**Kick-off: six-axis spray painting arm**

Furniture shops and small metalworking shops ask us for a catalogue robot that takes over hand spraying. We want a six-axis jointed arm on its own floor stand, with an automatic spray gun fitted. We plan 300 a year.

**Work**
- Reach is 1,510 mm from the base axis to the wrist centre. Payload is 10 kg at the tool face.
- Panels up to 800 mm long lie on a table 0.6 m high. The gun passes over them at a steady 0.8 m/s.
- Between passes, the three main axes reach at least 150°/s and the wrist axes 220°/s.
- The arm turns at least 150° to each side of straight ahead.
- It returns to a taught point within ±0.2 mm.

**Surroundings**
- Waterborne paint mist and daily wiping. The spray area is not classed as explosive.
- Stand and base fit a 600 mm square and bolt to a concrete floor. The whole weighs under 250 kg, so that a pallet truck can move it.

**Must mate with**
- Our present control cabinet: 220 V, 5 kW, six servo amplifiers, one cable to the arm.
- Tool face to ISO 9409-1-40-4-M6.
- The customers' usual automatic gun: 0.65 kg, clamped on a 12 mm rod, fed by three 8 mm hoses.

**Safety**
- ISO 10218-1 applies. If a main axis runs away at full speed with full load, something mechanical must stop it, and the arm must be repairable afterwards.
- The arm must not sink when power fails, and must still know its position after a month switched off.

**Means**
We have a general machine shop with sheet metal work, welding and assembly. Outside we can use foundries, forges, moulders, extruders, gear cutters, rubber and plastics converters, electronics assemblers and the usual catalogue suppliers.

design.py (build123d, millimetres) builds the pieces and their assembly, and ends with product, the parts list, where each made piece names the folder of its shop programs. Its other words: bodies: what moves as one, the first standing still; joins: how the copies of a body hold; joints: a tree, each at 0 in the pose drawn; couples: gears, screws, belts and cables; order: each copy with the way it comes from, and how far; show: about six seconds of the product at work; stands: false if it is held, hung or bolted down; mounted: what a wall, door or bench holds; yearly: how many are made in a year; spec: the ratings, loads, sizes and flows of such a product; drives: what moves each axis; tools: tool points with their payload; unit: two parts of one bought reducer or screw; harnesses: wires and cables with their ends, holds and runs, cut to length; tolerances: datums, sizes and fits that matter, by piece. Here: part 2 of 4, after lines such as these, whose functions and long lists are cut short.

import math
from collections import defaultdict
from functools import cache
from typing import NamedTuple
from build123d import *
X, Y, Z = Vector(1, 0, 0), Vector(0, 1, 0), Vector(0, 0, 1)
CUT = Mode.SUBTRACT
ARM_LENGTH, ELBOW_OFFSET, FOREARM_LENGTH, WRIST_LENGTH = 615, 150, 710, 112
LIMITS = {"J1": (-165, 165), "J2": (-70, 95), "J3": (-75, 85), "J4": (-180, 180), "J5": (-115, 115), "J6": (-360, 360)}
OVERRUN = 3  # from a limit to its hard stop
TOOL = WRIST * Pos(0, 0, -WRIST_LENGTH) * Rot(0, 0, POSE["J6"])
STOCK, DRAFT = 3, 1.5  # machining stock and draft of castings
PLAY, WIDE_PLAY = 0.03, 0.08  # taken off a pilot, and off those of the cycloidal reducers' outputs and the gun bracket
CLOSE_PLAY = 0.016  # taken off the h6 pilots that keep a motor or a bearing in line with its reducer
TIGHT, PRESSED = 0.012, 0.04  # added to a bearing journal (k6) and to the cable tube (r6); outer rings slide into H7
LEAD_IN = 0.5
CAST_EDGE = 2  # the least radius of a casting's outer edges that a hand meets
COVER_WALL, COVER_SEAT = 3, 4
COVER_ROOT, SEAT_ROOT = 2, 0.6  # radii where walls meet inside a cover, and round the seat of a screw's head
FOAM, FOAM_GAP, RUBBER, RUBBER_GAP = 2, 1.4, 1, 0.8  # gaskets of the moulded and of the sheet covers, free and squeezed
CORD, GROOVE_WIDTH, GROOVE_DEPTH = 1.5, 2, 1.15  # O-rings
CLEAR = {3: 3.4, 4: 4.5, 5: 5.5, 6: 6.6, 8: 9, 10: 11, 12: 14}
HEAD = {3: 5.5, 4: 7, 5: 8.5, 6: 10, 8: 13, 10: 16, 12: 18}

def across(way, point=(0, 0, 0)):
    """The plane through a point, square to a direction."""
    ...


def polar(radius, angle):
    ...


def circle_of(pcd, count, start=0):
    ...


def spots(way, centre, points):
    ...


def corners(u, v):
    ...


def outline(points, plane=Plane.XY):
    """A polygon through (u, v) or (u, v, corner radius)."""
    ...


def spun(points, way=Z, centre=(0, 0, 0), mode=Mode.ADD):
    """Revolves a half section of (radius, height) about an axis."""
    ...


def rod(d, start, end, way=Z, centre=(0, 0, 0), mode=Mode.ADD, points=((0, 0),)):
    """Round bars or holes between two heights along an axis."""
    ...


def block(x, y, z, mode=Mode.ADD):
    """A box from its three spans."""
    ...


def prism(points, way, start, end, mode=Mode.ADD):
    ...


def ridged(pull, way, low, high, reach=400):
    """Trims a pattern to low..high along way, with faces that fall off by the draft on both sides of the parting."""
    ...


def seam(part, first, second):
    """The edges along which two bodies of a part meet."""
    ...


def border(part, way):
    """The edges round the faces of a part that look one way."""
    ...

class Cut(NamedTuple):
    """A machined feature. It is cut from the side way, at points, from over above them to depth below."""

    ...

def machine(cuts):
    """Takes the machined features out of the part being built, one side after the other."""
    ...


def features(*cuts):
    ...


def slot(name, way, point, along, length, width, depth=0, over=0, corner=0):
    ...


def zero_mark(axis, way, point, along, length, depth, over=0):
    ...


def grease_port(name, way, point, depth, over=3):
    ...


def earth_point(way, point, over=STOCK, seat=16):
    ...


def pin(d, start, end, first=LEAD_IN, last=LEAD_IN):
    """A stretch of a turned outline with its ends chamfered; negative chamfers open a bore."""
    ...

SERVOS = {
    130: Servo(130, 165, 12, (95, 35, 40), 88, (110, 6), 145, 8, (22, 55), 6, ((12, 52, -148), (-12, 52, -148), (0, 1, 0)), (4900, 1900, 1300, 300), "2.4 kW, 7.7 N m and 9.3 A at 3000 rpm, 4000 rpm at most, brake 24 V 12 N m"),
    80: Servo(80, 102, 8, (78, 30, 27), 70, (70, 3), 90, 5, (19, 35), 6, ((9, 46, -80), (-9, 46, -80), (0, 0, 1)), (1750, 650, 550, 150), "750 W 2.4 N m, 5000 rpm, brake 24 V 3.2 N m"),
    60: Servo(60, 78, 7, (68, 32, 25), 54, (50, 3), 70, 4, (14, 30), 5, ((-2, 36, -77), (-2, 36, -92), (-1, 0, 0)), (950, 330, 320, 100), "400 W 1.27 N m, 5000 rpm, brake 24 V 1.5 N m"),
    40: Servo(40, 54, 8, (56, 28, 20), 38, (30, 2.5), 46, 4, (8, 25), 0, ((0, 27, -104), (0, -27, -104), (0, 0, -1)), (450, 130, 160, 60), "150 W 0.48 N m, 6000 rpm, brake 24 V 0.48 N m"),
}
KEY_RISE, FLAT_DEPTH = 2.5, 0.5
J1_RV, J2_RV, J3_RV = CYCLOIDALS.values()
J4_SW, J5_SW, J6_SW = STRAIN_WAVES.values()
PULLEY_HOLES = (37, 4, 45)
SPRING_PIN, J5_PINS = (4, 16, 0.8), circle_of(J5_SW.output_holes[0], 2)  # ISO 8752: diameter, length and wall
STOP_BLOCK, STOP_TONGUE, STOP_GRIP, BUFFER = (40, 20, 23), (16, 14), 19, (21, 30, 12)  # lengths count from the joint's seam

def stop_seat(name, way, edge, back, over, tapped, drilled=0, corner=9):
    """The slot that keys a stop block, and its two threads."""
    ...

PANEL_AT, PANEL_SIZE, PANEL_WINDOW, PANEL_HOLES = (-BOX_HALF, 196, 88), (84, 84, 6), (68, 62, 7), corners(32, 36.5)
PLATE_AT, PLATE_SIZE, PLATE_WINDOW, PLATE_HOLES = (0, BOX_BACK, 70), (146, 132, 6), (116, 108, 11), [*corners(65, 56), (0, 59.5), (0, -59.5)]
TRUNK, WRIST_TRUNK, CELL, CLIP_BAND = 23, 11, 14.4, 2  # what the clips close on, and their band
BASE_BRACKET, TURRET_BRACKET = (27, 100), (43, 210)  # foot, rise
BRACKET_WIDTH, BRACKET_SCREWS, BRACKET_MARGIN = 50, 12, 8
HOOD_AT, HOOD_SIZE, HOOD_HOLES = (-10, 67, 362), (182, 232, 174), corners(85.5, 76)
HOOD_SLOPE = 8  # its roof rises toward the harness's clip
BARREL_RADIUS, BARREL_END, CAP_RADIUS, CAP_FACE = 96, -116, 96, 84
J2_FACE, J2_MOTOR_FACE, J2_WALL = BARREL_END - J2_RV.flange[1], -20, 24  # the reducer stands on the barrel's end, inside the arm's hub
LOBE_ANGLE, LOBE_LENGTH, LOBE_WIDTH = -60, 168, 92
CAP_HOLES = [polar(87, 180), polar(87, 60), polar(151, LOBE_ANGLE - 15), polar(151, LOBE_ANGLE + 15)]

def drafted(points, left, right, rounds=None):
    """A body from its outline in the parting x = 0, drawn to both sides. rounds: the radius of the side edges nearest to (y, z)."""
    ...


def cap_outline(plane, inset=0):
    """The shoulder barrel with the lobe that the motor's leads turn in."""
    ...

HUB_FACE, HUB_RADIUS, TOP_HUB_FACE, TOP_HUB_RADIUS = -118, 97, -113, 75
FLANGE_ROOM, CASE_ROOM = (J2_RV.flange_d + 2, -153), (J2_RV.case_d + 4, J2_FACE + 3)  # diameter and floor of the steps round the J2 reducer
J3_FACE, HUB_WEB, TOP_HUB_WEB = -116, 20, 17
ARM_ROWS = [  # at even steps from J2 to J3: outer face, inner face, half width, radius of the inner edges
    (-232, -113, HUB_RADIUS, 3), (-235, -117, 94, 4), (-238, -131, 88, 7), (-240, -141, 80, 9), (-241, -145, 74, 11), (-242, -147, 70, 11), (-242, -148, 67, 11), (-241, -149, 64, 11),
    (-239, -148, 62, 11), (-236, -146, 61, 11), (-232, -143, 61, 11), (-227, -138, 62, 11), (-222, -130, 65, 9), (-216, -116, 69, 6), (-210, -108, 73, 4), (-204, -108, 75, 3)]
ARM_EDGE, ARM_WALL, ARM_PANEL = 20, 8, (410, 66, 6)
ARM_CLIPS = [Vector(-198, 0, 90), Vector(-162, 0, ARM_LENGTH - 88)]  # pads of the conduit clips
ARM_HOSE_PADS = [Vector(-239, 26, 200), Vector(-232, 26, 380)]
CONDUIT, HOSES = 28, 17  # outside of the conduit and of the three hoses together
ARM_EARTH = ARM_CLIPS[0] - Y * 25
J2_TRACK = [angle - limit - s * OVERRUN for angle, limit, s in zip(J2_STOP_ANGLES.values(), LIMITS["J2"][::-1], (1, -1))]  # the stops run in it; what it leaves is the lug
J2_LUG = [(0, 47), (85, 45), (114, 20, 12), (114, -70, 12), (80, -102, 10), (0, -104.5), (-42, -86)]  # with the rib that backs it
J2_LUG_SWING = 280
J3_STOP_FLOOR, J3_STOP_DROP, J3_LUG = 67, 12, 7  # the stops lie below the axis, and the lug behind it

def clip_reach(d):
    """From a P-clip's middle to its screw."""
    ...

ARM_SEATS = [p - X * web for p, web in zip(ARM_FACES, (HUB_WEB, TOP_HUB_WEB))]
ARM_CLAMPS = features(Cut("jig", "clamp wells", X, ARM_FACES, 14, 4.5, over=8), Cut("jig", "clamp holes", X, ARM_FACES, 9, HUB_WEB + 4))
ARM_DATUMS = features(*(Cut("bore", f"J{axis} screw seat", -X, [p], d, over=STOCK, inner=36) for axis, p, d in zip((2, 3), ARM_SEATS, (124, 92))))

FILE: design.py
ARM_CUTS = features(
    Cut("bore", "shoulder hub", X, [(HUB_FACE, 0, 0)], J2_LUG_SWING, over=6, inner=174),
    Cut("track", "stop track", X, [(HUB_FACE, 0, 0)], (J2_LUG_SWING, *J2_TRACK, BUFFER[1] / 2, 5), 21, inner=2 * HUB_RADIUS + 7),
    Cut("bore", "flange room", X, [(HUB_FACE, 0, 0)], FLANGE_ROOM[0], HUB_FACE - FLANGE_ROOM[1] - STOCK, inner=174),
    Cut("bore", "flange room floor", X, [(FLANGE_ROOM[1], 0, 0)], FLANGE_ROOM[0], over=STOCK, inner=144),
    Cut("bore", "case room", X, [(FLANGE_ROOM[1], 0, 0)], CASE_ROOM[0], FLANGE_ROOM[1] - CASE_ROOM[1]),
    Cut("seat", "J2 pilot", X, [(CASE_ROOM[1], 0, 0)], J2_RV.output_d, CASE_ROOM[1] - J2_FACE),
    Cut("drill", "J2 screws", X, spots(X, (J2_FACE, 0, 0), circle_of(*J2_RV.output_holes)), CLEAR[10], HUB_WEB + 4),
    Cut("bore", "elbow hub", X, [(TOP_HUB_FACE, 0, ARM_LENGTH)], 190, over=6),
    Cut("seat", "J3 pilot", X, [(TOP_HUB_FACE, 0, ARM_LENGTH)], J3_RV.output_d, TOP_HUB_FACE - J3_FACE),
    Cut("drill", "J3 screws", X, spots(X, (J3_FACE, 0, ARM_LENGTH), circle_of(*J3_RV.output_holes)), CLEAR[8], TOP_HUB_WEB + 4),
    Cut("bore", "drain seats", -X, ARM_SEATS, 36, over=STOCK),
    Cut("tap", "grease drains", -X, ARM_SEATS, 10, 17, inner=18, fine=1),
    zero_mark(3, X, (TOP_HUB_FACE, J3_LUG, ARM_LENGTH + 72), Z, 14, 3),
    Cut("pocket", "clip pads", -X, [p + Y * 9 for p in ARM_CLIPS], (54, 30, 9), over=STOCK),
    Cut("tap", "clip screws", -X, [p + Y * clip_reach(CONDUIT) for p in ARM_CLIPS], 5, 10),
    Cut("pocket", "hose pads", -X, [p - Y * 7 for p in ARM_HOSE_PADS], (44, 20, 7), over=6),
    Cut("tap", "hose screws", -X, [p - Y * clip_reach(HOSES) for p in ARM_HOSE_PADS], 5, 12),
    *earth_point(-X, ARM_EARTH, seat=24),
    *(cut for name, way in (("front", -Y), ("rear", Y)) for cut in stop_seat(name + " stop", way, way * J3_STOP_FLOOR + (TOP_HUB_FACE, 0, ARM_LENGTH - J3_STOP_DROP), -X, 14, 19.5)),
    zero_mark(2, -Y, (HUB_FACE - 6, -BARREL_RADIUS, 0), X, 18, 1, 2),
)


def arm_section(row, inset=0):
    """Half of the arm's section; both broad faces fall off from the parting."""
    outer, inner, half, radius = ARM_ROWS[row]
    outer, inner, half = outer + inset, inner - (inset + ARM_PANEL[2] if inset else 0), half - inset
    fall = half * math.tan(math.radians(DRAFT))
    return [(inner, 0), (inner - fall, half, radius), (outer + fall, half, ARM_EDGE - inset), (outer, 0)]


def arm_beam(rows, inset=0):
    sections = []
    for row in rows:
        half = arm_section(row, inset)
        whole = half + [(x, -y, r) for x, y, r in half[2:0:-1]]
        sections.append(outline(whole, Plane.XY.offset(row * ARM_LENGTH / (len(ARM_ROWS) - 1))))
    with BuildPart() as part:
        loft(sections)
    return part.part


@cache
def arm_skin():
    with BuildPart() as part:
        add(arm_beam(range(len(ARM_ROWS))))
        for row, z, way in ((0, 0, -X), (-1, ARM_LENGTH, X)):
            revolve(outline(arm_section(row), Plane.XY.offset(z)), Axis((0, 0, z), way), 180)
        with BuildPart() as hub:
            rod(2 * HUB_RADIUS - 0.4, -190, -100, X)
            prism(J2_LUG, X, -190, -100)
            ridged(Y, X, -178, HUB_FACE + 5.5)
            fillet(border(hub, -X), CAST_EDGE)
        with BuildPart() as pad:  # over the front stop
            with BuildSketch(across(-Y, (TOP_HUB_FACE - 23, -62, ARM_LENGTH + 9))):
                RectangleRounded(51, 26, 4)
            extrude(amount=19, taper=3)
            fillet(border(pad, -Y), CAST_EDGE)
    return part.part


@cache
def arm_core():
    with BuildPart() as beam:
        add(arm_beam(range(2, len(ARM_ROWS) - 2), ARM_WALL))
        spun([(0, J2_FACE - HUB_WEB - STOCK), (84, J2_FACE - HUB_WEB - STOCK), (104, -160), (104, -120), (0, -120)], X, mode=CUT)
    with BuildPart() as part:
        for z, floor, radius, way in ((0, J2_FACE - HUB_WEB - STOCK, 68, 1), (ARM_LENGTH, J3_FACE - TOP_HUB_WEB - STOCK, 52, -1)):
            lean = math.degrees(math.asin((radius - 38) / 90))
            near, far = polar(radius, lean), polar(38, lean)
            with BuildSketch(across(X, (floor, 0, z))) as window:  # the open hub that the conduit enters
                with BuildLine():
                    a, b = (near[0], way * near[1]), (far[0], way * (90 + far[1]))
                    Line(a, b)
                    ThreePointArc(b, (0, way * 128), (-b[0], b[1]))
                    Line((-b[0], b[1]), (-a[0], a[1]))
                    ThreePointArc((-a[0], a[1]), (0, -way * radius), a)
                make_face()
            extrude(amount=150, dir=-X)
        ridged(Y, X, -280, 0)
        prism([(-149, 480), (-135, 522), (-120, 522), (-120, 480)], -Y, -80, 80, CUT)  # the upper window's floor follows the inner face
        add(beam.part)
        for pad, start in zip(ARM_CLIPS, (ARM_EARTH.Y - 7, -10)):
            block((pad.X - STOCK, -100), (start, 31), (pad.Z - 9, pad.Z + 9), CUT)
    return part.part


@cache
def hub_core():
    """The room of the J2 reducer."""
    (wide, step), (narrow, floor) = ((d / 2 - STOCK, x + STOCK) for d, x in (FLANGE_ROOM, CASE_ROOM))
    with BuildPart() as part:
        spun([(0, floor), (narrow, floor, 3), (narrow, step, 3), (wide, step, 3), (wide, -50), (0, -50)], X)
        ridged(Y, X, -200, -55)
    return part.part


@cache
def arm_recess():
    """The long sunken panel of the inner face."""
    with BuildPart() as part:
        with BuildSketch(across(X, (-170, 0, 318))):
            SlotOverall(*ARM_PANEL[:2], rotation=90)
        extrude(amount=90)
        ridged(Y, X, -300, -90)
        add(arm_beam(range(len(ARM_ROWS))).moved(Pos(X=-ARM_PANEL[2])), mode=CUT)
    return part.part


def make_upper_arm():
    with BuildPart() as part:
        add(arm_skin())
        add(arm_core(), mode=CUT)
        add(hub_core(), mode=CUT)
        add(arm_recess(), mode=CUT)
        machine(ARM_CUTS | ARM_DATUMS | ARM_CLAMPS)
    return part.part


# ---------------------------------------------------------------- elbow
ELBOW_RADIUS, ELBOW_END, J3_MOTOR_FACE = 74, -111, -36
J3_WALL, J3_MOTOR_RING = 15, 73
J3_SEAT = J3_FACE + J3_RV.flange[1]
SEAM_AT, SEAM_SLANT = 77, 14
SEAM = Vector(math.cos(math.radians(SEAM_SLANT)), 0, -math.sin(math.radians(SEAM_SLANT)))
ELBOW_CAP_HOLES, CAP_SPOT = circle_of(135, 4, 45), 1.2
BOX_FRONT, BOX_REAR = -130, 60
BOX_SECTIONS = (((46, 38), (74, 106), (74, 204), (36, 240)), ((46, 57), (87, 116), (68, 206), (34, 232)))  # half outlines, front and rear
NOSE_HOLES = [(s * x, z) for x, z in ((41, 45), (67, 108), (67, 201), (33, 233)) for s in (1, -1)]
NOSE_DOWELS = [(-12, 233.5), (20, 44.5)]
REAR_HOLES = [(s * x, z) for x, z in ((43, 64), (79.5, 117), (62, 202), (31, 225)) for s in (1, -1)]
ELBOW_GLAND, ELBOW_HOSE_PAD = Vector(-92, 0, 150), Vector(-77, -92, 192)


def seam_x(z):
    return SEAM_AT + z * math.tan(math.radians(SEAM_SLANT))


ELBOW_CUTS = features(
    Cut("pocket", "rear", Y, [(0, BOX_REAR, 148)], (200, 190, 11), over=6),
    Cut("tap", "cover screws", Y, [(x, BOX_REAR, z) for x, z in REAR_HOLES], 4, 11),
    *grease_port("J3 fill", Y, (-56, ELBOW_RADIUS - 1, 0), 22),
    Cut("face", "front", -Y, [(0, BOX_FRONT, 139)], (170, 220), over=6),
    Cut("tap", "nose screws", -Y, [(x, BOX_FRONT, z) for x, z in NOSE_HOLES], 5, 12),
    Cut("ream", "nose dowels", -Y, [(x, BOX_FRONT, z) for x, z in NOSE_DOWELS], 5, 8),
    Cut("bore", "barrel end", -X, [(ELBOW_END, 0, 0)], 186, over=STOCK, inner=124),
    Cut("bore", "J3 flange seat", -X, [(ELBOW_END, 0, 0)], J3_RV.flange_d + 2, J3_SEAT - ELBOW_END - STOCK, inner=128),
    Cut("bore", "J3 flange face", -X, [(J3_SEAT, 0, 0)], J3_RV.flange_d + 2, over=STOCK, inner=104),
    Cut("seat", "J3 pilot", -X, [(J3_SEAT, 0, 0)], J3_RV.case_d, 16, inner=104),
    Cut("seat", "J3 motor pilot", -X, [(J3_MOTOR_FACE - J3_WALL, 0, 0)], 70, J3_WALL + STOCK + 1, inner=62),  # through the reducer's seat, in its set-up
    Cut("tap", "J3 case screws", -X, spots(-X, (J3_SEAT, 0, 0), circle_of(*J3_RV.case_holes)), 5, 12),
    zero_mark(3, -X, (ELBOW_END, J3_LUG, 81), Z, 20, 3),
    Cut("bore", "gland seat", -X, [ELBOW_GLAND], 56, over=STOCK),
    Cut("tap", "gland", -X, [ELBOW_GLAND], 32, 30),
    Cut("spot", "hose pad", -X, [ELBOW_HOSE_PAD], 24, over=STOCK),
    Cut("tap", "hose screw", -X, [ELBOW_HOSE_PAD], 5, 14),
    Cut("bore", "cap seat", SEAM, [(SEAM_AT, 0, 0)], 162, over=STOCK + 1, inner=112),
    Cut("spot", "J3 motor face", X, spots(X, (J3_MOTOR_FACE, 0, 0), circle_of(60, 8)), 50, over=STOCK),
    Cut("mouth", "J3 motor lead-in", X, [(J3_MOTOR_FACE, 0, 0)], 70),
    Cut("groove", "J3 motor seal", X, [(J3_MOTOR_FACE, 0, 0)], J3_MOTOR_RING, GROOVE_DEPTH),
    Cut("tap", "J3 motor screws", X, spots(X, (J3_MOTOR_FACE, 0, 0), circle_of(90, 4, 45)), 5, 9.5),
    Cut("spot", "cap screw seats", X, [(seam_x(z) - CAP_SPOT, y, z) for y, z in ELBOW_CAP_HOLES], 8, over=3),
    Cut("tap", "cap screws", X, [(seam_x(z) - CAP_SPOT, y, z) for y, z in ELBOW_CAP_HOLES], 4, 10),
)


def box_section(y, inset=0):
    """The faceted outline of the J4 box at y; its top and bottom peak at the parting."""
    t = (y - BOX_FRONT) / (BOX_REAR - BOX_FRONT)
    half = [Vector(*a) + (Vector(*b) - Vector(*a)) * t for a, b in zip(*BOX_SECTIONS)]
    points = [Vector(0, half[0].Y - 1.2), *half, Vector(0, half[-1].Y + 1), *(Vector(-p.X, p.Y) for p in half[::-1])]
    inward = lambda a, b: Vector(a.Y - b.Y, b.X - a.X).normalized()
    moved = []
    for before, p, after in zip(points[-1:] + points, points, points[1:] + points):
        m, n = inward(before, p), inward(p, after)
        q = p + (m + n) * inset / (1 + m.dot(n))
        moved.append((q.X, q.Y, 10) if p.X else (0, q.Y))
    return moved


def box_between(front, rear, inset=0):
    loft([outline(box_section(y, inset), Plane.XZ.offset(-y)) for y in (front, rear)], ruled=True)


@cache
def elbow_skin():
    with BuildPart() as box:
        box_between(BOX_FRONT - 8, BOX_REAR + 8)
        ridged(X, Y, BOX_FRONT - 5, BOX_REAR + 5)
    with BuildPart() as barrel:
        section = [(ELBOW_END - STOCK, 0), (ELBOW_END - STOCK, 0.5 - ELBOW_RADIUS), (0, -ELBOW_RADIUS - 1.7), (STOCK - ELBOW_END, 0.5 - ELBOW_RADIUS), (STOCK - ELBOW_END, 0)]
        revolve(outline(section, Plane.XZ), Axis.X)
    with BuildPart() as neck:
        add(drafted([(-30, -22), (45, -22), (59, 78), (-126, 78), (-126, 40, 20)], -50, 50))
        sides = neck.faces().sort_by(Axis.X)
        fillet([e for side in (sides[0], sides[-1]) for e in side.edges() if -20 < e.center().Z < 70], 12)
    with BuildPart() as part:
        add([neck.part, barrel.part])
        fillet(seam(part, neck.part, barrel.part), 16)
        split(bisect_by=across(SEAM, (SEAM_AT, 0, 0)).offset(STOCK), keep=Keep.BOTTOM)
        add(box.part)
        spun([(0, -30), (27, -30), (25, STOCK), (0, STOCK)], -X, ELBOW_GLAND)
        add(drafted([(J3_LUG + u, 75 + v) for u, v in corners(10, 15)], ELBOW_END - STOCK, 5))  # rib that ends as the J3 stop lug
        spun([(0, -10), (11, -10), (10, STOCK), (0, STOCK)], -X, ELBOW_HOSE_PAD)
    return part.part


@cache
def elbow_core():
    face, wall, seat = J3_MOTOR_FACE + STOCK, J3_MOTOR_FACE - J3_WALL, J3_SEAT - STOCK
    with BuildPart() as part:
        box_between(BOX_FRONT - 35, BOX_REAR + 35, 13)
        ridged(X, Y, BOX_FRONT - 32, BOX_REAR + 32)
        box_between(BOX_FRONT + 17, BOX_REAR - 16, 7)
        prism([(44, 30), (44, 72), (-110, 72), (-110, 42), (-80, 20), (-55, -8)], X, -41, 41)  # throat for the J3 leads
        rod(2 * ELBOW_RADIUS, -120, face, X, mode=CUT)
        with BuildPart():
            spun([(0, -140), (62, -140), (65, ELBOW_END - STOCK), (65, seat), (53, seat), (53, wall, 2), (32, wall), (32, face), (68.5, face, 4), (68.5, 55), (66.5, 125), (0, 125)], X)
            for y, z in ELBOW_CAP_HOLES:
                rod(12, seam_x(z) - 20, seam_x(z) + 6, X, (0, y, z), CUT)
    return part.part


def make_elbow_housing():
    with BuildPart() as part:
        add(elbow_skin())
        add(elbow_core(), mode=CUT)
        machine(ELBOW_CUTS)
    return part.part


J4_AXIS = Vector(0, 0, ELBOW_OFFSET)
NOSE_FRONT, J4_FACE, NOSE_PLATE, NOSE_CROWN = -181, -206, 11, ((28, 84), (65, 121), (65, 180), (28, 216))
J4_SEAT = J4_FACE + J4_SW.housing[1][2]
SPACER_HOLES, SPACER_LENGTH = [(s * 44, z) for z in (103, 121) for s in (1, -1)], 28
NOSE_CUTS = features(
    Cut("face", "back", Y, [(0, BOX_FRONT, 139)], (170, 220), over=STOCK),
    Cut("drill", "screws", Y, [(x, BOX_FRONT, z) for x, z in NOSE_HOLES], CLEAR[5], NOSE_PLATE + 1),
    Cut("ream", "dowels", Y, [(x, BOX_FRONT, z) for x, z in NOSE_DOWELS], 5.1, 7),  # the play takes up the error in the spacing of both pairs
    Cut("tap", "spacer screws", Y, [(x, BOX_FRONT, z) for x, z in SPACER_HOLES], 4, 10),
    Cut("tap", "earth", Y, [(-40, BOX_FRONT, 192)], 4, 7),
    Cut("face", "front", -Y, [J4_AXIS + Y * NOSE_FRONT], (130, 130), over=6),
    zero_mark(4, -Y, J4_AXIS + (-58, NOSE_FRONT, 0), X, 14, 3),
    Cut("bore", "flange seat", -Y, [J4_AXIS + Y * NOSE_FRONT], 111, J4_SEAT - NOSE_FRONT, inner=82),
    Cut("seat", "pilot", -Y, [J4_AXIS + Y * J4_SEAT], 90, 14, inner=82),
    Cut("tap", "J4 case screws", -Y, spots(-Y, J4_AXIS + Y * J4_SEAT, circle_of(*J4_SW.case_holes)), 4, 12),
    Cut("spot", "screw seats", -Y, [(x, BOX_FRONT - 10, z) for x, z in NOSE_HOLES[:2] + NOSE_HOLES[6:]], 10, over=28),
    Cut("pocket", "screw notches", -Y, [(x + math.copysign(3, x), BOX_FRONT - 10, z) for x, z in NOSE_HOLES[2:6]], (16, 10, 4.9), over=28),
)


@cache
def nose_skin():
    with BuildPart() as part:
        crown = [(0, NOSE_CROWN[0][1] - 1), *((x, z, 10) for x, z in NOSE_CROWN), (0, NOSE_CROWN[-1][1] + 1), *((-x, z, 10) for x, z in NOSE_CROWN[::-1])]
        levels = ((box_section(BOX_FRONT), -STOCK), (box_section(BOX_FRONT, 0.5), NOSE_PLATE), (crown, 38))
        loft([outline(points, Plane.XZ.offset(h - BOX_FRONT)) for points, h in levels], ruled=True)
        fillet(part.faces().sort_by(Axis.Y)[0].edges(), CAST_EDGE)
        spun([(0, 160), (62.5, 160), (61, STOCK - NOSE_FRONT), (0, STOCK - NOSE_FRONT)], -Y, J4_AXIS)
        spun([(0, 120), (41, 120), (43, 190), (0, 190)], -Y, J4_AXIS, CUT)
    return part.part


def make_j4_housing():
    with BuildPart() as part:
        add(nose_skin())
        machine(NOSE_CUTS)
    return part.part


# ---------------------------------------------------------------- forearm and wrist
NECK = 218  # from the wrist centre to the fork's flange
TUBE_REAR, TUBE_FRONT, TUBE_FLANGE, TUBE_SPIGOT = -192, NECK - FOREARM_LENGTH, 10, 46
NECK_HOLES, GROMMET = (74, 8, 22.5), (34, 12)
GUARD_TUBE, GUARD_SPAN, GUARD_COLLAR = (27, 1.5), (-18, 95), (33, 2)  # outside and wall; from the J4 output's face
TUBE_HOSE_PAD, NECK_DOWEL = Vector(-36, -410, 0), Z * NECK_HOLES[0] / 2
TUBE_CUTS = features(
    Cut("face", "rear", Y, [(0, TUBE_REAR, 0)], (120, 120), over=8),
    Cut("seat", "J4 pilot", Y, [(0, TUBE_REAR, 0)], J4_SW.output[0], TUBE_REAR - J4_FACE, inner=20),
    Cut("bore", "collar room", Y, [(0, J4_FACE, 0)], GUARD_COLLAR[0] + 1, GUARD_COLLAR[1] + 0.3, inner=20),
    Cut("seat", "guard seat", Y, [(0, J4_FACE - GUARD_COLLAR[1] - 0.3, 0)], GUARD_TUBE[0], 14, inner=20),
    Cut("drill", "J4 screws", Y, spots(Y, (0, J4_FACE, 0), circle_of(*J4_SW.output_holes)), CLEAR[4], TUBE_FLANGE + 5),
    Cut("undercut", "J4 screw seat", Y, [(0, J4_FACE - TUBE_FLANGE, 0)], 112, 6, inner=64),
    Cut("face", "front", -Y, [(0, TUBE_FRONT - 4, 0)], (100, 100), over=8),
    Cut("spigot", "fork spigot", -Y, [(0, TUBE_FRONT - 4, 0)], 96, 4, inner=TUBE_SPIGOT - PLAY),
    Cut("seat", "grommet seat", -Y, [(0, TUBE_FRONT - 4, 0)], GROMMET[0], GROMMET[1], inner=28),
    Cut("drill", "fork screws", -Y, spots(-Y, (0, TUBE_FRONT, 0), circle_of(*NECK_HOLES)), CLEAR[5], TUBE_FLANGE + 5),
    Cut("ream", "fork dowel", -Y, [NECK_DOWEL + Y * TUBE_FRONT], 5.1, 7),
    Cut("undercut", "fork screw seat", -Y, [(0, TUBE_FRONT + TUBE_FLANGE, 0)], 90, 6, inner=62),
    Cut("spot", "hose pad", -X, [TUBE_HOSE_PAD], 24, over=STOCK),
    Cut("tap", "hose screw", -X, [TUBE_HOSE_PAD], 5, 9.5),
    zero_mark(4, -X, (-53, TUBE_REAR - 6, 0), Y, 18, 1, 2),
)


@cache
def tube_skin():
    rear, front = -TUBE_REAR, -TUBE_FRONT
    with BuildPart() as part:
        spun([(0, rear - 5), (54, rear - 2), (53, 217), (31.5, 220, 3), (31, 240), (29, 440), (29.5, front - 13, 3), (43, front - 11), (43, front + 6), (0, front + 9)], -Y)
        spun([(0, -15), (12, -15), (9, STOCK), (0, STOCK)], -X, TUBE_HOSE_PAD)
    return part.part


@cache
def tube_core():
    with BuildPart() as part:
        spun([(0, 150), (38, 156), (38, 202), (11, 202), (11, 219), (24, 226, 5), (22, 465), (14.5, 480), (14.5, 540), (0, 543)], -Y)
    return part.part


def make_forearm_tube():
    with BuildPart() as part:
        add(tube_skin())
        add(tube_core(), mode=CUT)
        machine(TUBE_CUTS)
    return part.part


FORK_RADIUS, FORK_CENTRES, FORK_HALF, CHEEK_GAP, FORK_RIM, LEDGE = 52, 150, 64, 38, 11, 50
WRIST_PULLEY, WRIST_BELTS = (3, 30), {5: 384, 6: 282}  # HTD 3M: pitch and teeth, belt lengths
MOTOR_Y = {axis: (length - WRIST_PULLEY[0] * WRIST_PULLEY[1]) / 2 for axis, length in WRIST_BELTS.items()}
SIDES = {5: X, 6: -X}
SIDE_COVER_HOLES = [(-46.5, 0), (FORK_CENTRES + 46.5, 0), (30, 46.5), (30, -46.5), (FORK_CENTRES - 30, 46.5), (FORK_CENTRES - 30, -46.5)]
WRIST_PLATE_HOLES = corners(17, 29)
J5_PAD = (12, 38)  # width of the stop pads on the wrist's nose, and their height over J6
J5_FACE, SUPPORT_BEARING = LEDGE - J5_SW.housing[1][1], 41
FORK_CUTS = features(
    Cut("face", "neck", Y, [(0, NECK, 0)], (96, 96), over=8),
    Cut("seat", "neck pilot", Y, [(0, NECK, 0)], TUBE_SPIGOT, 5, inner=38),
    Cut("tap", "neck screws", Y, spots(Y, (0, NECK, 0), circle_of(*NECK_HOLES)), 5, 12),
    Cut("ream", "neck dowel", Y, [NECK_DOWEL + Y * NECK], 5, 8),
    *(cut for axis, way in SIDES.items() for cut in (
        Cut("face", f"J{axis} side", way, [way * FORK_HALF + Y * FORK_CENTRES / 2], (270, 116), over=5),
        Cut("pocket", f"J{axis} belt room", way, [way * FORK_HALF + Y * FORK_CENTRES / 2], (FORK_CENTRES + 82, 82, 40.9), FORK_HALF - LEDGE),
        Cut("tap", f"J{axis} cover screws", way, spots(way, way * FORK_HALF, SIDE_COVER_HOLES), 4, 10),
        Cut("tap", f"J{axis} plate screws", way, spots(way, way * LEDGE + Y * MOTOR_Y[axis], WRIST_PLATE_HOLES), 4, 11))),
    Cut("bore", "J5 pilot hole", X, [(LEDGE, 0, 0)], 62.5, 13, inner=56),
    Cut("mouth", "J5 lead-in", X, [(LEDGE, 0, 0)], 63),
    Cut("tap", "J5 case screws", X, spots(X, (LEDGE, 0, 0), circle_of(*J5_SW.case_holes)), 3, 7),
    Cut("bore", "bearing shoulder", -X, [(-LEDGE, 0, 0)], 73, 13, inner=56),
    Cut("seat", "support bearing", -X, [(-LEDGE, 0, 0)], 78, LEDGE - SUPPORT_BEARING + 0.4, inner=73),  # deeper than the ring sits: the J5 reducer alone places the wrist
    Cut("finish", "J5 pilot", -X, [(CHEEK_GAP, 0, 0)], 63, 13),  # bored through the bearing's seat, in its set-up
    Cut("tap", "earth", -X, [(-LEDGE, 179, 0)], 4, 11),
    zero_mark(5, -Z, (CHEEK_GAP + 6, 0, -FORK_RADIUS), X, 16, 3, 1),
)


def stadium(plane, inset=0):
    with BuildSketch(plane) as sketch:
        with Locations((FORK_CENTRES / 2, 0)):
            SlotCenterToCenter(FORK_CENTRES, 2 * (FORK_RADIUS - inset))
    return sketch.sketch


@cache
def fork_skin():
    with BuildPart() as body:
        extrude(stadium(Plane.YZ), 80, both=True)
        ridged(Z, X, -FORK_HALF - 4, FORK_HALF + 4)
    with BuildPart() as neck:
        spun([(0, 160), (43, 160), (43, NECK + 2), (0, NECK + 7)], Y)
    with BuildPart() as part:
        add([body.part, neck.part])
        fillet(seam(part, body.part, neck.part), 8)
        stop = [Vector(J5_PAD[1], -s).rotate(Axis.Z, LIMITS["J5"][1] + OVERRUN - 90) for s in (64, 50)]  # the slope that the wrist's pad meets
        half = [(67, -60), *((p.X, p.Y) for p in stop)]
        wall = [(CHEEK_GAP + abs(z) / 46, y, z) for y, z in (*half, (56.3, 0), *((y, -z) for y, z in half[::-1]))]
        loft([outline([(-x, -70), (x, -70), (x, y, 5), (-x, y, 5)], Plane.XY.offset(z)) for x, y, z in wall], ruled=True, mode=CUT)
    return part.part


@cache
def fork_core():
    with BuildPart() as part:
        extrude(stadium(Plane.YZ, 6), 41, both=True)
        block((-50, 50), (72, 190), (-50, 50), Mode.INTERSECT)
        for axis, way in SIDES.items():
            own, other = MOTOR_Y[axis], MOTOR_Y[11 - axis]
            extrude(stadium(across(way).offset(LEDGE + STOCK), FORK_RIM + 2), 50, dir=way)
            with BuildSketch(across(way).offset(30)):  # windows for this side's motor with its sockets, and for the other's tail and leads
                with Locations((own, 0)):
                    RectangleRounded(47, 46, 4)
                with Locations((own - 1, 0)):
                    RectangleRounded(20, 70, 3)
                with Locations((other + 3 * (1 if other < own else -1), 0)):
                    RectangleRounded(53, 72, 8)
            extrude(amount=30)
        ridged(Z, X, -95, 95)
        rod(57, -60, 60, X)
        spun([(0, 170), (34, 170), (34, 184), (20, 204), (20, NECK + 35), (0, NECK + 38)], Y)
    return part.part


def make_wrist_fork():
    with BuildPart() as part:
        add(fork_skin())
        add(fork_core(), mode=CUT)
        machine(FORK_CUTS)
    return part.part


WRIST_HALF, WRIST_NOSE, J5_WEB, TRUNNION_SPIGOT, TRUNNION_HOLES = 36.5, 58, 5, 44, (52, 4, 45)
J6_FACE, WRIST_FILL = WRIST_NOSE + J6_SW.housing[1][2], Vector(0, *polar(1, 195))
J5_WEB_BACK = X * (J5_FACE - J5_WEB)
SIDE_RING, NOSE_RING = 41, 52  # O-rings of the gear room
WRIST_CUTS = features(
    Cut("face", "trunnion side", -X, [(-WRIST_HALF, 0, -4)], (112, 124), over=8),
    Cut("seat", "gear room", -X, [(-WRIST_HALF, 0, 0)], TRUNNION_SPIGOT, WRIST_HALF + J5_FACE - J5_WEB),
    Cut("bore", "J5 pilot hole", -X, [J5_WEB_BACK], J5_SW.output[2] - 0.2, J5_WEB + 2),
    Cut("finish", "J5 pilot", -X, [J5_WEB_BACK], J5_SW.output[2], J5_WEB + 1),  # for the hub plate's spigot; milled and reamed in one set-up with the trunnion's seat
    Cut("tap", "trunnion screws", -X, spots(-X, (-WRIST_HALF, 0, 0), circle_of(*TRUNNION_HOLES)), 3, 8),
    Cut("face", "reducer side", X, [(WRIST_HALF, 0, -4)], (112, 124), over=8),
    Cut("bore", "reducer room", X, [(WRIST_HALF, 0, 0)], 65, WRIST_HALF - J5_FACE - 3),
    Cut("bore", "J5 face", X, [(J5_FACE + 3, 0, 0)], J5_SW.output[0] + 1, 3),
    Cut("drill", "J5 pins", X, spots(X, (J5_FACE, 0, 0), J5_PINS), SPRING_PIN[0], J5_WEB + 1),
    Cut("drill", "J5 screws", X, spots(X, (J5_FACE, 0, 0), circle_of(*J5_SW.output_holes)), CLEAR[4], J5_WEB + 1),
    Cut("groove", "J5 seal groove", X, [(J5_FACE, 0, 0)], SIDE_RING, GROOVE_DEPTH),
    Cut("face", "nose", -Z, [(0, 0, -WRIST_NOSE)], (90, 90), over=8),
    Cut("spot", "shaft way", -Z, [(0, 0, -WRIST_NOSE)], 33, 45),
    Cut("seat", "J6 pilot", -Z, [(0, 0, -WRIST_NOSE)], 48, 7, inner=33),
    Cut("tap", "J6 case screws", -Z, spots(-Z, (0, 0, -WRIST_NOSE), circle_of(*J6_SW.case_holes)), 3, 10),
    Cut("groove", "J6 seal groove", -Z, [(0, 0, -WRIST_NOSE)], NOSE_RING, GROOVE_DEPTH),
    *grease_port("drain", Y, Y * 51, 31),
    zero_mark(5, Y, (WRIST_HALF - 4, 50, 0), X, 14, 1, 3),
    zero_mark(6, Y, (0, J5_PAD[1], 7 - WRIST_NOSE), Z, 20, 2, 1),
    *grease_port("fill", WRIST_FILL, WRIST_FILL * 51, 31),
)


@cache
def wrist_skin():
    h = WRIST_HALF + 4
    with BuildPart() as part:
        spun([(0, -h - 1), (50, -h - 1), (50, -27, 8), (53, -21, 8), (53, 21, 8), (50, 27, 8), (50, h + 1), (0, h + 1)], X)
        spun([(0, 10), (49.5, 10), (49.5, 17), (36, 43, 30), (35.5, WRIST_NOSE + 5), (0, WRIST_NOSE + 5)], -Z)  # the nose flares into the barrel
        half, high = J5_PAD[0] / 2, J5_PAD[1]
        pad = [(half + 10, high - 8), (half, high), (-half, high), (-half - 10, high - 8)]
        prism(pad + [(-u, -v) for u, v in pad], Z, -WRIST_NOSE - 5, -30)
        ridged(Y, X, -h, h)
        ridged(Y, Z, -WRIST_NOSE - 4, 60)
    return part.part


@cache
def wrist_core():
    with BuildPart() as part:
        spun([(0, -80), (19, -77), (19, 15, 5), (0, 15)], X)
        spun([(0, 0), (13, 0), (13, 90), (0, 92)], -Z)
    return part.part


def make_wrist_body():
    with BuildPart() as part:
        add(wrist_skin())
        add(wrist_core(), mode=CUT)
        machine(WRIST_CUTS)
    return part.part


# ---------------------------------------------------------------- moulded covers, with the rim on z = 0
def flutes(points, outward, height, grow, seats=None, sunk=0):
    """Sinks each screw into a groove down the cover's side, over a foot that limits the gasket's squeeze; grow adds the wall round it."""
    grooves = []
    for k, point in enumerate(points):
        floor = -30 if grow else COVER_SEAT + (seats[k] if seats else 0)
        with BuildPart(mode=Mode.PRIVATE) as groove:
            for rise in (0, (height - floor) / 2, height - floor):
                with BuildSketch(Plane.XY.offset(floor + rise)):
                    with Locations(Vector(*point) + polar(8, outward[k])):
                        SlotCenterToCenter(16, 8.4 + 1.6 * grow + 2 * rise * math.tan(math.radians(1.1)), rotation=outward[k])
            loft()
            fillet(groove.edges().group_by(Axis.Z)[0], SEAT_ROOT)
        grooves.append(groove.part)
        add(groove.part, mode=CUT)
        if not grow:
            rod(HEAD[4], floor - COVER_SEAT - FOAM_GAP - sunk, floor - 1, points=[point])
    return grooves


def round_roots(room, plain, grooves):
    """Rounds the corners in which the grooves' walls meet the inside of the cover."""
    rim = min(room.faces(), key=lambda face: face.normal_at().Z).edges()
    fillet([edge for groove in grooves for edge in seam(room, groove, plain) if edge not in rim], COVER_ROOT)


SHOULDER_CAP = (62, 90, 24)  # height of the side, full height, and how far the bevel comes in
LOBE_FLUTES = (70, 90)  # the way of the lobe's two grooves from its axis, and of the walls behind them


@cache
def shoulder_cap_form(wall=0):
    side, top, bevel = SHOULDER_CAP
    with BuildPart() as part:
        loft([cap_outline(Plane.XY.offset(z), inset) for z, inset in ((0, wall), (side - wall / 3, wall + 1.2), (top - wall, bevel + wall / 2))], ruled=True)
        if wall:
            fillet([e for e in part.edges().filter_by(Plane.XY) if e.center().Z > wall], 2 * COVER_ROOT)
        plain = part.part
        splay = LOBE_FLUTES[bool(wall)]
        grooves = flutes(CAP_HOLES, (180, 60, LOBE_ANGLE - splay, LOBE_ANGLE + splay), top, wall)
        if wall:
            round_roots(part, plain, grooves)
    return part.part


ELBOW_CAP = (28, 38, 10)


@cache
def elbow_cap_form(wall=0):
    side, top, bevel = ELBOW_CAP
    r = ELBOW_RADIUS - wall
    with BuildPart() as part:
        spun([(0, -25), (r + 0.7, -25), (r - 0.5, side - wall / 3, 3), (r - bevel + wall / 2, top - wall, 3), (0, top - wall)])
        split(bisect_by=Plane.XY.rotated((SEAM_SLANT, 0, 0)))
        plain = part.part
        grooves = flutes(ELBOW_CAP_HOLES, (45, 135, 225, 315), top + 1, wall, [seam_x(z) - SEAM_AT for _, z in ELBOW_CAP_HOLES], CAP_SPOT)
        if wall:
            round_roots(part, plain, grooves)
    return part.part


SIDE_COVER_HEIGHT = 16

SIDE_GATE, GATE_PAD = (FORK_CENTRES / 2, FORK_RADIUS), (8, 3)  # a small upright flat that takes the gate, clear of the sealing rim


@cache
def side_cover_form(wall=0):
    with BuildPart() as part:
        extrude(stadium(Plane.XY, wall), SIDE_COVER_HEIGHT - wall, taper=12)
        fillet(part.edges().group_by(Axis.Z)[-1], 4 - wall)
        flutes(SIDE_COVER_HOLES, (180, 0, 90, -90, 90, -90), SIDE_COVER_HEIGHT + 1, wall)
        if not wall:
            with Locations(SIDE_GATE):
                Box(GATE_PAD[0], COVER_WALL / 2, GATE_PAD[1], align=(Align.CENTER, Align.MAX, Align.MIN))
    return part.part


def hood_outline(plane, inset=0):
    with BuildSketch(plane) as sketch:
        RectangleRounded(HOOD_SIZE[0] - 2 * inset, HOOD_SIZE[1] - 2 * inset, 22 - inset)
    return sketch.sketch


@cache
def hood_form(wall=0):
    height = HOOD_SIZE[2]
    with BuildPart() as part:
        extrude(hood_outline(Plane.XY, wall), height + 20, taper=DRAFT)
        split(bisect_by=Plane((0, 0, height), z_dir=Z.rotate(Axis.X, -HOOD_SLOPE)).offset(-wall), keep=Keep.BOTTOM)
        fillet(part.faces().sort_by(Axis.Z)[-1].edges(), 16 - wall)
        plain = part.part
        grooves = flutes(HOOD_HOLES, (0, 180, 180, 0), height + 20, wall)
        if wall:
            round_roots(part, plain, grooves)
    return part.part


def cover(form, holes):
    with BuildPart() as part:
        add(form())
        add(form(COVER_WALL), mode=CUT)
        rod(CLEAR[4], -30, 30, points=holes, mode=CUT)
    return part.part


def make_shoulder_cap():
    return cover(shoulder_cap_form, CAP_HOLES)


def make_elbow_cap():
    return cover(elbow_cap_form, ELBOW_CAP_HOLES)


def make_side_cover():
    return cover(side_cover_form, SIDE_COVER_HOLES)


def make_turret_hood():
    return cover(hood_form, HOOD_HOLES)


# ---------------------------------------------------------------- gaskets
GASKET_BAND, GASKET_EYE = 6, (14, 7.8)


def foam_gasket(rim, holes):
    """A band of closed-cell nitrile foam under a cover's rim, with an eye round each foot."""
    with BuildPart() as part:
        with BuildSketch():
            add(rim(Plane.XY))
            add(rim(Plane.XY, GASKET_BAND), mode=CUT)
            with Locations(*holes):
                Circle(GASKET_EYE[0] / 2)
                Circle(GASKET_EYE[1] / 2, mode=CUT)
            add(rim(Plane.XY), mode=Mode.INTERSECT)
        extrude(amount=FOAM)
    return part.part


def seam_outline(plane, inset=0):
    """The slanted end of the elbow's barrel."""
    with BuildSketch(plane) as sketch:
        SlotOverall(2 * (ELBOW_RADIUS / SEAM.X - inset), 2 * (ELBOW_RADIUS - inset), rotation=90)
    return sketch.sketch


def make_hood_gasket():
    return foam_gasket(hood_outline, HOOD_HOLES)


def make_shoulder_gasket():
    return foam_gasket(cap_outline, CAP_HOLES)


def make_elbow_gasket():
    return foam_gasket(seam_outline, [(y, (z - FOAM / 2 * SEAM.Z) / SEAM.X) for y, z in ELBOW_CAP_HOLES])


def make_side_gasket():
    return foam_gasket(stadium, SIDE_COVER_HOLES)


def flat_gasket(size, window, holes):
    with BuildPart() as part:
        with BuildSketch():
            RectangleRounded(*size)
            RectangleRounded(*window, mode=CUT)
            with Locations(*holes):
                Circle(CLEAR[4] / 2, mode=CUT)
        extrude(amount=-RUBBER)
    return part.part


def make_plate_gasket():
    return flat_gasket(PLATE_SIZE, PLATE_WINDOW, PLATE_HOLES + [(u, v + CONNECTOR_V) for u, v in CONNECTOR_HOLES])


def make_panel_gasket():
    return flat_gasket(PANEL_SIZE, PANEL_WINDOW, PANEL_HOLES)


def rear_outline(inset):
    return [p for p in box_section(BOX_REAR, inset) if len(p) == 3]


def make_rear_gasket():
    with BuildPart() as part:
        prism(rear_outline(0.5), Z, -RUBBER, 0)
        prism(rear_outline(12), Z, -RUBBER, 0, CUT)
        rod(CLEAR[4], -RUBBER, 0, points=REAR_HOLES, mode=CUT)
    return part.part


# ---------------------------------------------------------------- sheet pieces
SHEET, BEND_RADIUS, COVER_SHEET = 4, 4, 3  # the steel sheet gives an M4 thread one diameter
CONNECTOR_V, CONNECTOR_HOLES, CONNECTOR_WINDOW = -4, corners(65, 16), (112, 35, 3)  # panel cut-out of a size 24B housing
BOARD_V, BOARD_SIZE, BOARD_HOLES, STANDOFF = 36, (72, 30, 1.6), corners(31.5, 10.5), 8
BRACKET_V, EARTH_AT = -26, (44, -38)
CONNECTOR_PLATE_CUTS = features(  # the inner face is z = 0, and +z points into the base
    Cut("tap", "connector", Z, spots(Z, (0, CONNECTOR_V, 0), CONNECTOR_HOLES), 4, 6),
    Cut("tap", "standoffs", Z, spots(Z, (0, BOARD_V, 0), BOARD_HOLES), 3, 6),
    Cut("tap", "bracket", Z, [(s * BRACKET_SCREWS, BRACKET_V - BASE_BRACKET[0] + BRACKET_MARGIN, 0) for s in (1, -1)], 4, 6),
    Cut("tap", "earth", Z, [(*EARTH_AT, 0)], 4, 6),
)
CELL_U, CELL_LENGTH = 9.6, 50
BATTERY_PANEL_CUTS = features(Cut("tap", "clips", Z, [(s * (CELL_U + clip_reach(CELL)), 0, 0) for s in (1, -1)], 4, 6))


def make_connector_plate():
    with BuildPart() as part:
        with BuildSketch():
            RectangleRounded(*PLATE_SIZE)
            with Locations((0, CONNECTOR_V)):
                RectangleRounded(*CONNECTOR_WINDOW, mode=CUT)
            with Locations(*PLATE_HOLES):
                Circle(CLEAR[4] / 2, mode=CUT)
        extrude(amount=-SHEET)
        machine(CONNECTOR_PLATE_CUTS)
    return part.part


def make_battery_panel():
    with BuildPart() as part:
        with BuildSketch():
            RectangleRounded(*PANEL_SIZE)
            with Locations(*PANEL_HOLES):
                Circle(CLEAR[4] / 2, mode=CUT)
        extrude(amount=-SHEET)
        machine(BATTERY_PANEL_CUTS)
    return part.part


def make_elbow_cover():
    with BuildPart() as part:
        prism(rear_outline(0.5), Z, -COVER_SHEET, 0)
        rod(CLEAR[4], -COVER_SHEET, 0, points=REAR_HOLES, mode=CUT)
    return part.part


def bracket_cuts(size):
    return features(Cut("tap", "clip", Y, [(clip_reach(TRUNK), 0, size[1] - BRACKET_MARGIN)], 4, 6))


def clip_bracket(size):
    """An angle with its foot on z = 0 and the clip's face on y = 0."""
    foot, rise = size
    with BuildPart() as part:
        section = [(-foot, 0), (0, 0, BEND_RADIUS + SHEET), (0, rise), (-SHEET, rise), (-SHEET, SHEET, BEND_RADIUS), (-foot, SHEET)]
        prism(section, X, -BRACKET_WIDTH / 2, BRACKET_WIDTH / 2)
        rod(CLEAR[4], 0, SHEET, points=[(s * BRACKET_SCREWS, BRACKET_MARGIN - foot) for s in (1, -1)], mode=CUT)
        machine(bracket_cuts(size))
    return part.part


def make_base_bracket():
    return clip_bracket(BASE_BRACKET)


def make_turret_bracket():
    return clip_bracket(TURRET_BRACKET)


J4_PULLEYS, J4_CENTRES = (5, 24, 36), 59.2  # HTD 5M: pitch and teeth; the centres of a 270 mm belt
J4_MOTOR = Vector(0, BOX_FRONT + SPACER_LENGTH + SHEET, ELBOW_OFFSET - J4_CENTRES)
SHELF_TOP, SHELF_LENGTH, TENSION_SLOT = ELBOW_OFFSET - WRIST_TRUNK / 2 - 2, 44, 4
J4_PLATE_OUTLINE = [(-31, 58, 4), (31, 58, 4), (52, 98, 6), (52, SHELF_TOP), (-52, SHELF_TOP), (-52, 98, 6)]
J4_PLATE_CUTS = features(  # the spacers' side is z = 0, and +z points to the wrist
    Cut("tap", "motor", Z, spots(Z, (0, J4_MOTOR.Z, 0), circle_of(SERVOS[60].pcd, 4, 45)), 4, 6),
    Cut("tap", "clip", Y, [(clip_reach(WRIST_TRUNK), SHELF_TOP, BRACKET_MARGIN - SHELF_LENGTH)], 4, 6),
)


def make_j4_motor_plate():
    with BuildPart() as part:
        under = SHELF_TOP - SHEET
        prism([(50, 0), (50, -SHEET), (under, -SHEET, BEND_RADIUS), (under, -SHELF_LENGTH), (SHELF_TOP, -SHELF_LENGTH), (SHELF_TOP, 0, BEND_RADIUS + SHEET)], X, -60, 60)
        prism(J4_PLATE_OUTLINE, Z, -SHELF_LENGTH, 0, Mode.INTERSECT)
        with BuildSketch():
            with Locations((0, J4_MOTOR.Z)):
                Circle(SERVOS[60].spigot[0] / 2 + 0.15)
            with Locations(*SPACER_HOLES):
                SlotCenterToCenter(TENSION_SLOT, CLEAR[4], rotation=90)
        extrude(amount=-SHEET, mode=CUT)
        machine(J4_PLATE_CUTS)
    return part.part


WRIST_PLATE, WRIST_SLOT, WRIST_MOTOR_HOLES = (51, 69, 6), 6, circle_of(SERVOS[40].pcd, 4, 45)
WRIST_PLATE_CUTS = features(Cut("tap", "motor", Z, spots(Z, (0, 0, SHEET), WRIST_MOTOR_HOLES), 4, 6))


def make_wrist_motor_plate():
    with BuildPart() as part:
        with BuildSketch():
            RectangleRounded(*WRIST_PLATE)
            Circle(SERVOS[40].spigot[0] / 2 + 0.15, mode=CUT)
            with Locations(*WRIST_PLATE_HOLES):
                SlotCenterToCenter(WRIST_SLOT, CLEAR[4], mode=CUT)
        extrude(amount=SHEET)
        machine(WRIST_PLATE_CUTS)
    return part.part


RETAINER = (62, 18, 2)
# The rings spread the hub screws' 38 and 24 kN to under 120 MPa on the arm; friction then holds 2900 N m at J2 and 1000 at J3.
HUB_RINGS = {2: (122, 82, SHEET), 3: (88, 52, SHEET)}


def screw_ring(size, holes, screw):
    with BuildPart() as part:
        with BuildSketch():
            Circle(size[0] / 2)
            Circle(size[1] / 2, mode=CUT)
            with Locations(*circle_of(*holes)):
                Circle(CLEAR[screw] / 2, mode=CUT)
        extrude(amount=size[2])
    return part.part


def make_bearing_retainer():
    return screw_ring(RETAINER, TRUNNION_HOLES, 3)


def make_j2_hub_ring():
    return screw_ring(HUB_RINGS[2], J2_RV.output_holes, J2_RV.output_screw)


def make_j3_hub_ring():
    return screw_ring(HUB_RINGS[3], J3_RV.output_holes, J3_RV.output_screw)


def make_battery_board():
    with BuildPart() as part:
        with BuildSketch():
            Rectangle(*BOARD_SIZE[:2])
            with Locations(*BOARD_HOLES):
                Circle(1.6, mode=CUT)
        extrude(amount=BOARD_SIZE[2])
    return part.part


# ---------------------------------------------------------------- turned pieces
def turned(outside, inside, cuts=None):
    with BuildPart() as part:
        spun(outside + inside[::-1])
        machine(cuts or {})
    return part.part


SPACER_OUTSIDE, SPACER_INSIDE = pin(10, 0, SPACER_LENGTH, 0.3, 0.3), pin(CLEAR[4], 0, SPACER_LENGTH, 0, 0)


def make_motor_spacer():
    return turned(SPACER_OUTSIDE, SPACER_INSIDE)


GUARD_BORE, GUARD_MOUTH, COLLAR_SPAN = GUARD_TUBE[0] - 2 * GUARD_TUBE[1], 1, (-GUARD_COLLAR[1] - 0.3, -0.3)
GUARD_OUTSIDE = [*pin(GUARD_TUBE[0] + 2 * PRESSED, GUARD_SPAN[0], COLLAR_SPAN[0], 0.3, 0), *pin(GUARD_COLLAR[0], *COLLAR_SPAN, 0, 0), *pin(GUARD_TUBE[0], COLLAR_SPAN[1], GUARD_SPAN[1], 0, 0.3)]


def make_guard_tube():
    """Lines J4 from beyond the pulley to beyond the forearm's neck, so that the wrist's leads touch no metal there. The reducer's output traps its collar."""
    with BuildPart() as part:
        spun(GUARD_OUTSIDE + pin(GUARD_BORE, *GUARD_SPAN, 0, 0)[::-1])
        fillet(part.edges().filter_by(GeomType.CIRCLE).group_by(SortBy.RADIUS)[0], GUARD_MOUTH)
    return part.part


HTD = {3: (0.38, 2, 1.3, 1.2), 5: (0.57, 3.2, 2.2, 1.7)}  # pitch line over the tips, groove width and depth, belt's back
BELT_WIDTH = 9


def tip_radius(pitch, teeth):
    return round(pitch * teeth / (2 * math.pi) - HTD[pitch][0], 2)


def belt_grooves(pitch, teeth, start, end):
    _, width, depth, _ = HTD[pitch]
    with BuildSketch(Plane.XY.offset(start)) as sketch:
        with PolarLocations(tip_radius(pitch, teeth) - depth + width / 2 + 1, teeth):
            SlotCenterToCenter(2, width)
    extrude(sketch.sketch, end - start, mode=CUT)


J4_PULLEY_FACE = (23, 36)
J4_PULLEY_OUTSIDE = [*pin(50, 0, J4_PULLEY_FACE[0], last=0), *pin(2 * tip_radius(5, J4_PULLEYS[2]), *J4_PULLEY_FACE, 0, 0)]
J4_PULLEY_INSIDE = [*pin(J4_SW.shaft[-1][0], 0, 3, -LEAD_IN, 0), *pin(J4_SW.output[2], 3, J4_PULLEY_FACE[1], 0, 0)]
J4_PULLEY_CUTS = features(Cut("drill", "screws", Z, spots(Z, (0, 0, J4_PULLEY_FACE[1]), circle_of(*PULLEY_HOLES)), CLEAR[3], 34))


def make_j4_pulley():
    with BuildPart() as part:
        add(turned(J4_PULLEY_OUTSIDE, J4_PULLEY_INSIDE, J4_PULLEY_CUTS))
        belt_grooves(5, J4_PULLEYS[2], *J4_PULLEY_FACE)
    return part.part


BEVEL_BACK, PULLEY_X, SHAFT_BEARINGS = 23, 58.5, (30, 46)  # from the wrist centre
# Each mitre gear backs onto a shim, picked from 0.1 to 0.9 for 0.04 to 0.1 of backlash; the five faces that place it stray 0.25 in all.
# A wave washer under the retainer holds the cross shaft's bearings against their shoulder with 60 N, over the gear's 37 N of thrust at the motor's peak.
SHIM = (8, 14, 0.5)  # DIN 988
TRUNNION_NOSE, TRUNNION_SHOULDER, TRUNNION_GROOVE, TRUNNION_TOP = -12, SHAFT_BEARINGS[0] - WRIST_HALF, -6, 16.5
TRUNNION_OUTSIDE = [*pin(TRUNNION_SPIGOT - CLOSE_PLAY, TRUNNION_NOSE, 0, last=0), *pin(60 + TIGHT, 0, 14.5, last=0), *pin(65, 14.5, TRUNNION_TOP, 0, 0.3)]
TRUNNION_INSIDE = [*pin(18, TRUNNION_NOSE, -8, -LEAD_IN, 0), *pin(15, -8, -7, 0, 0), *pin(19, -7, TRUNNION_SHOULDER, 0, 0), *pin(22, TRUNNION_SHOULDER, TRUNNION_TOP, 0, -LEAD_IN)]
TRUNNION_CUTS = features(Cut("drill", "screws", Z, spots(Z, (0, 0, TRUNNION_TOP), circle_of(*TRUNNION_HOLES)), CLEAR[3], TRUNNION_TOP + 1))


def make_trunnion():
    """Carries the wrist's far side, and in its bore the J6 cross shaft with its seal."""
    with BuildPart() as part:
        add(turned(TRUNNION_OUTSIDE, TRUNNION_INSIDE, TRUNNION_CUTS))
        spun([(TRUNNION_SPIGOT / 2 + u, TRUNNION_GROOVE + v) for u, v in corners(GROOVE_DEPTH, GROOVE_WIDTH / 2)], mode=CUT)
    return part.part


# The plate spreads eight screws of 6.7 kN to 45 MPa on the wrist's web. Friction holds 133 N m dry and 91 greasy, against a peak of 70; the two spring pins shear at 190.
HUB_PLATE, HUB_SPIGOT = (43, 3), 3.5
HUB_PLATE_TOP = J5_WEB + HUB_PLATE[1]
HUB_PLATE_OUTSIDE = [*pin(J5_SW.output[2] - 0.01, -HUB_SPIGOT, J5_WEB, last=0), *pin(HUB_PLATE[0], J5_WEB, HUB_PLATE_TOP, LEAD_IN, 0.3)]
HUB_PLATE_CUTS = features(
    Cut("drill", "screws", Z, spots(Z, Z * HUB_PLATE_TOP, circle_of(*J5_SW.output_holes)), CLEAR[4], HUB_PLATE[1] + 0.5),
    Cut("drill", "pins", Z, spots(Z, Z * HUB_PLATE_TOP, J5_PINS), SPRING_PIN[0], HUB_PLATE[1] + 0.5),
)


def make_j5_hub_plate():
    """Its spigot passes through the wrist's web into the pilot bore of the J5 output, whose face is z = 0."""
    return turned(HUB_PLATE_OUTSIDE, [(0, -HUB_SPIGOT), (0, HUB_PLATE_TOP)], HUB_PLATE_CUTS)


JOURNAL, SHAFT_END = 10.004, 7.98  # k5 and a sliding fit, hardened and ground
CROSS_SHAFT_OUTSIDE = [*pin(SHAFT_END, 11, BEVEL_BACK + SHIM[2], last=0), *pin(JOURNAL, BEVEL_BACK + SHIM[2], SHAFT_BEARINGS[0] + 6, 0.4, 0), *pin(12, SHAFT_BEARINGS[0] + 6, SHAFT_BEARINGS[1], 0, 0),
                       *pin(JOURNAL, SHAFT_BEARINGS[1], PULLEY_X, 0, 0.3), *pin(SHAFT_END, PULLEY_X, 75.5, 0)]
CROSS_SHAFT_CUTS = features(Cut("pocket", "flats", X, [(4, 0, 18.5), (4, 0, 73)], (14, 6, 2.1), FLAT_DEPTH))


def make_cross_shaft():
    return turned(CROSS_SHAFT_OUTSIDE, [(0, CROSS_SHAFT_OUTSIDE[0][1]), (0, CROSS_SHAFT_OUTSIDE[-1][1])], CROSS_SHAFT_CUTS)


# Tool face: ISO 9409-1-40-4-M6
FLANGE_THICK, FLANGE_RECESS, TOOL_HOLES, TOOL_PIN = WRIST_LENGTH - J6_FACE, (25, 10.5), (40, 4, 45), (20, 0, 0)
FLANGE_OUTSIDE = [*pin(50, 0, FLANGE_THICK), *pin(J6_SW.output[2] - PLAY, FLANGE_THICK, FLANGE_THICK + 3, 0)]
FLANGE_INSIDE = [*pin(FLANGE_RECESS[0], 0, FLANGE_RECESS[1], -LEAD_IN, 0), (0, FLANGE_RECESS[1]), (0, FLANGE_THICK + 3)]
FLANGE_CUTS = features(
    Cut("drill", "J6 screws", -Z, spots(-Z, (0, 0, FLANGE_RECESS[1]), circle_of(*J6_SW.output_holes)), CLEAR[4], 5),
    Cut("tap", "tool screws", -Z, spots(-Z, (0, 0, 0), circle_of(*TOOL_HOLES)), 6, 9.5),
    Cut("ream", "tool pin", -Z, [TOOL_PIN], 6, 8),
    zero_mark(6, Y, (0, 25, FLANGE_THICK - 3), Z, 14, 1.5),
)


def make_tool_flange():
    return turned(FLANGE_OUTSIDE, FLANGE_INSIDE, FLANGE_CUTS)


# ---------------------------------------------------------------- gun and its bracket
GUN_BRACKET, GUN_POST, GUN_YAW = ((-200, 27), 50, 10), -174, -38
GUN_BLOCK, GUN_ROD, ROD_HEIGHT, GUN_SIDE = (40, 22, 32), (12, 60), 19, -27
POST = Pos(GUN_POST, 0, 0) * Rot(0, 0, GUN_YAW)
GUN = TOOL * POST * Pos(0, GUN_SIDE, ROD_HEIGHT)
GUN_BLOCK_CUTS = features(
    Cut("tap", "screws", -Z, [(13, 0, 0), (-13, 0, 0)], 6, 15),
    Cut("tap", "clamp screw", -Z, [(0, 0, 0)], 6, 16),
    Cut("ream", "rod", -Y, [(0, -GUN_BLOCK[1] / 2, ROD_HEIGHT)], GUN_ROD[0], GUN_BLOCK[1] + 1),
)
POST_HOLES = [(POST * Pos(u, 0, -GUN_BRACKET[2])).position for u in (13, -13, 0)]
BRACKET_HOLES = spots(Z, (0, 0, -GUN_BRACKET[2]), circle_of(*TOOL_HOLES)) + POST_HOLES
GUN_BRACKET_CUTS = features(
    Cut("pocket", "top", Z, [(-115, 0, 0)], (190, 74, 11), over=4),
    Cut("spigot", "pilot", Z, [(0, 0, 4)], 78, 4, inner=FLANGE_RECESS[0] - WIDE_PLAY),
    Cut("ream", "pin", Z, [TOOL_PIN], 6, 7),
    Cut("drill", "screws", Z, [(p.X, p.Y, 0) for p in BRACKET_HOLES], CLEAR[6], GUN_BRACKET[2] + 0.5),
    Cut("spot", "screw seats", -Z, BRACKET_HOLES[:-1], 11, 6),
)


def make_gun_bracket():
    span, width, thick = GUN_BRACKET
    with BuildPart() as part:
        block(span, (-width / 2, width / 2), (-thick, 4))
        machine(GUN_BRACKET_CUTS)
    return part.part


def make_gun_block():
    with BuildPart() as part:
        Box(*GUN_BLOCK, align=(Align.CENTER, Align.CENTER, Align.MIN))
        machine(GUN_BLOCK_CUTS)
    return part.part


GUN_ROD_OUTSIDE = pin(GUN_ROD[0] - PLAY, 0, GUN_ROD[1], 0.8, 0.8)
ROD_FLAT = 5  # from the axis; both clamp screws bear on it
GUN_ROD_CUTS = features(slot("flat", -Y, (0, -ROD_FLAT, GUN_ROD[1] / 2), Z, GUN_ROD[1] + 14, 11, over=1))


def make_gun_rod():
    return turned(GUN_ROD_OUTSIDE, [(0, 0), (0, GUN_ROD[1])], GUN_ROD_CUTS)


GUN_AXIS = Vector(0, 0, 30)
GUN_PORTS = {"paint": (Vector(-33, 0, -20), -Z), "trigger air": (Vector(36, -7, -14), Vector(0.6, 0, -0.8)), "spray air": (Vector(50, -7, -3), Vector(0.8, 0, -0.6))}


def hexagon(flats, start, end, way=Z, centre=(0, 0, 0), mode=Mode.ADD):
    with BuildSketch(across(way, centre).offset(start)) as sketch:
        RegularPolygon(flats / 2, 6, major_radius=False)
    extrude(sketch.sketch, end - start, dir=way, mode=mode)
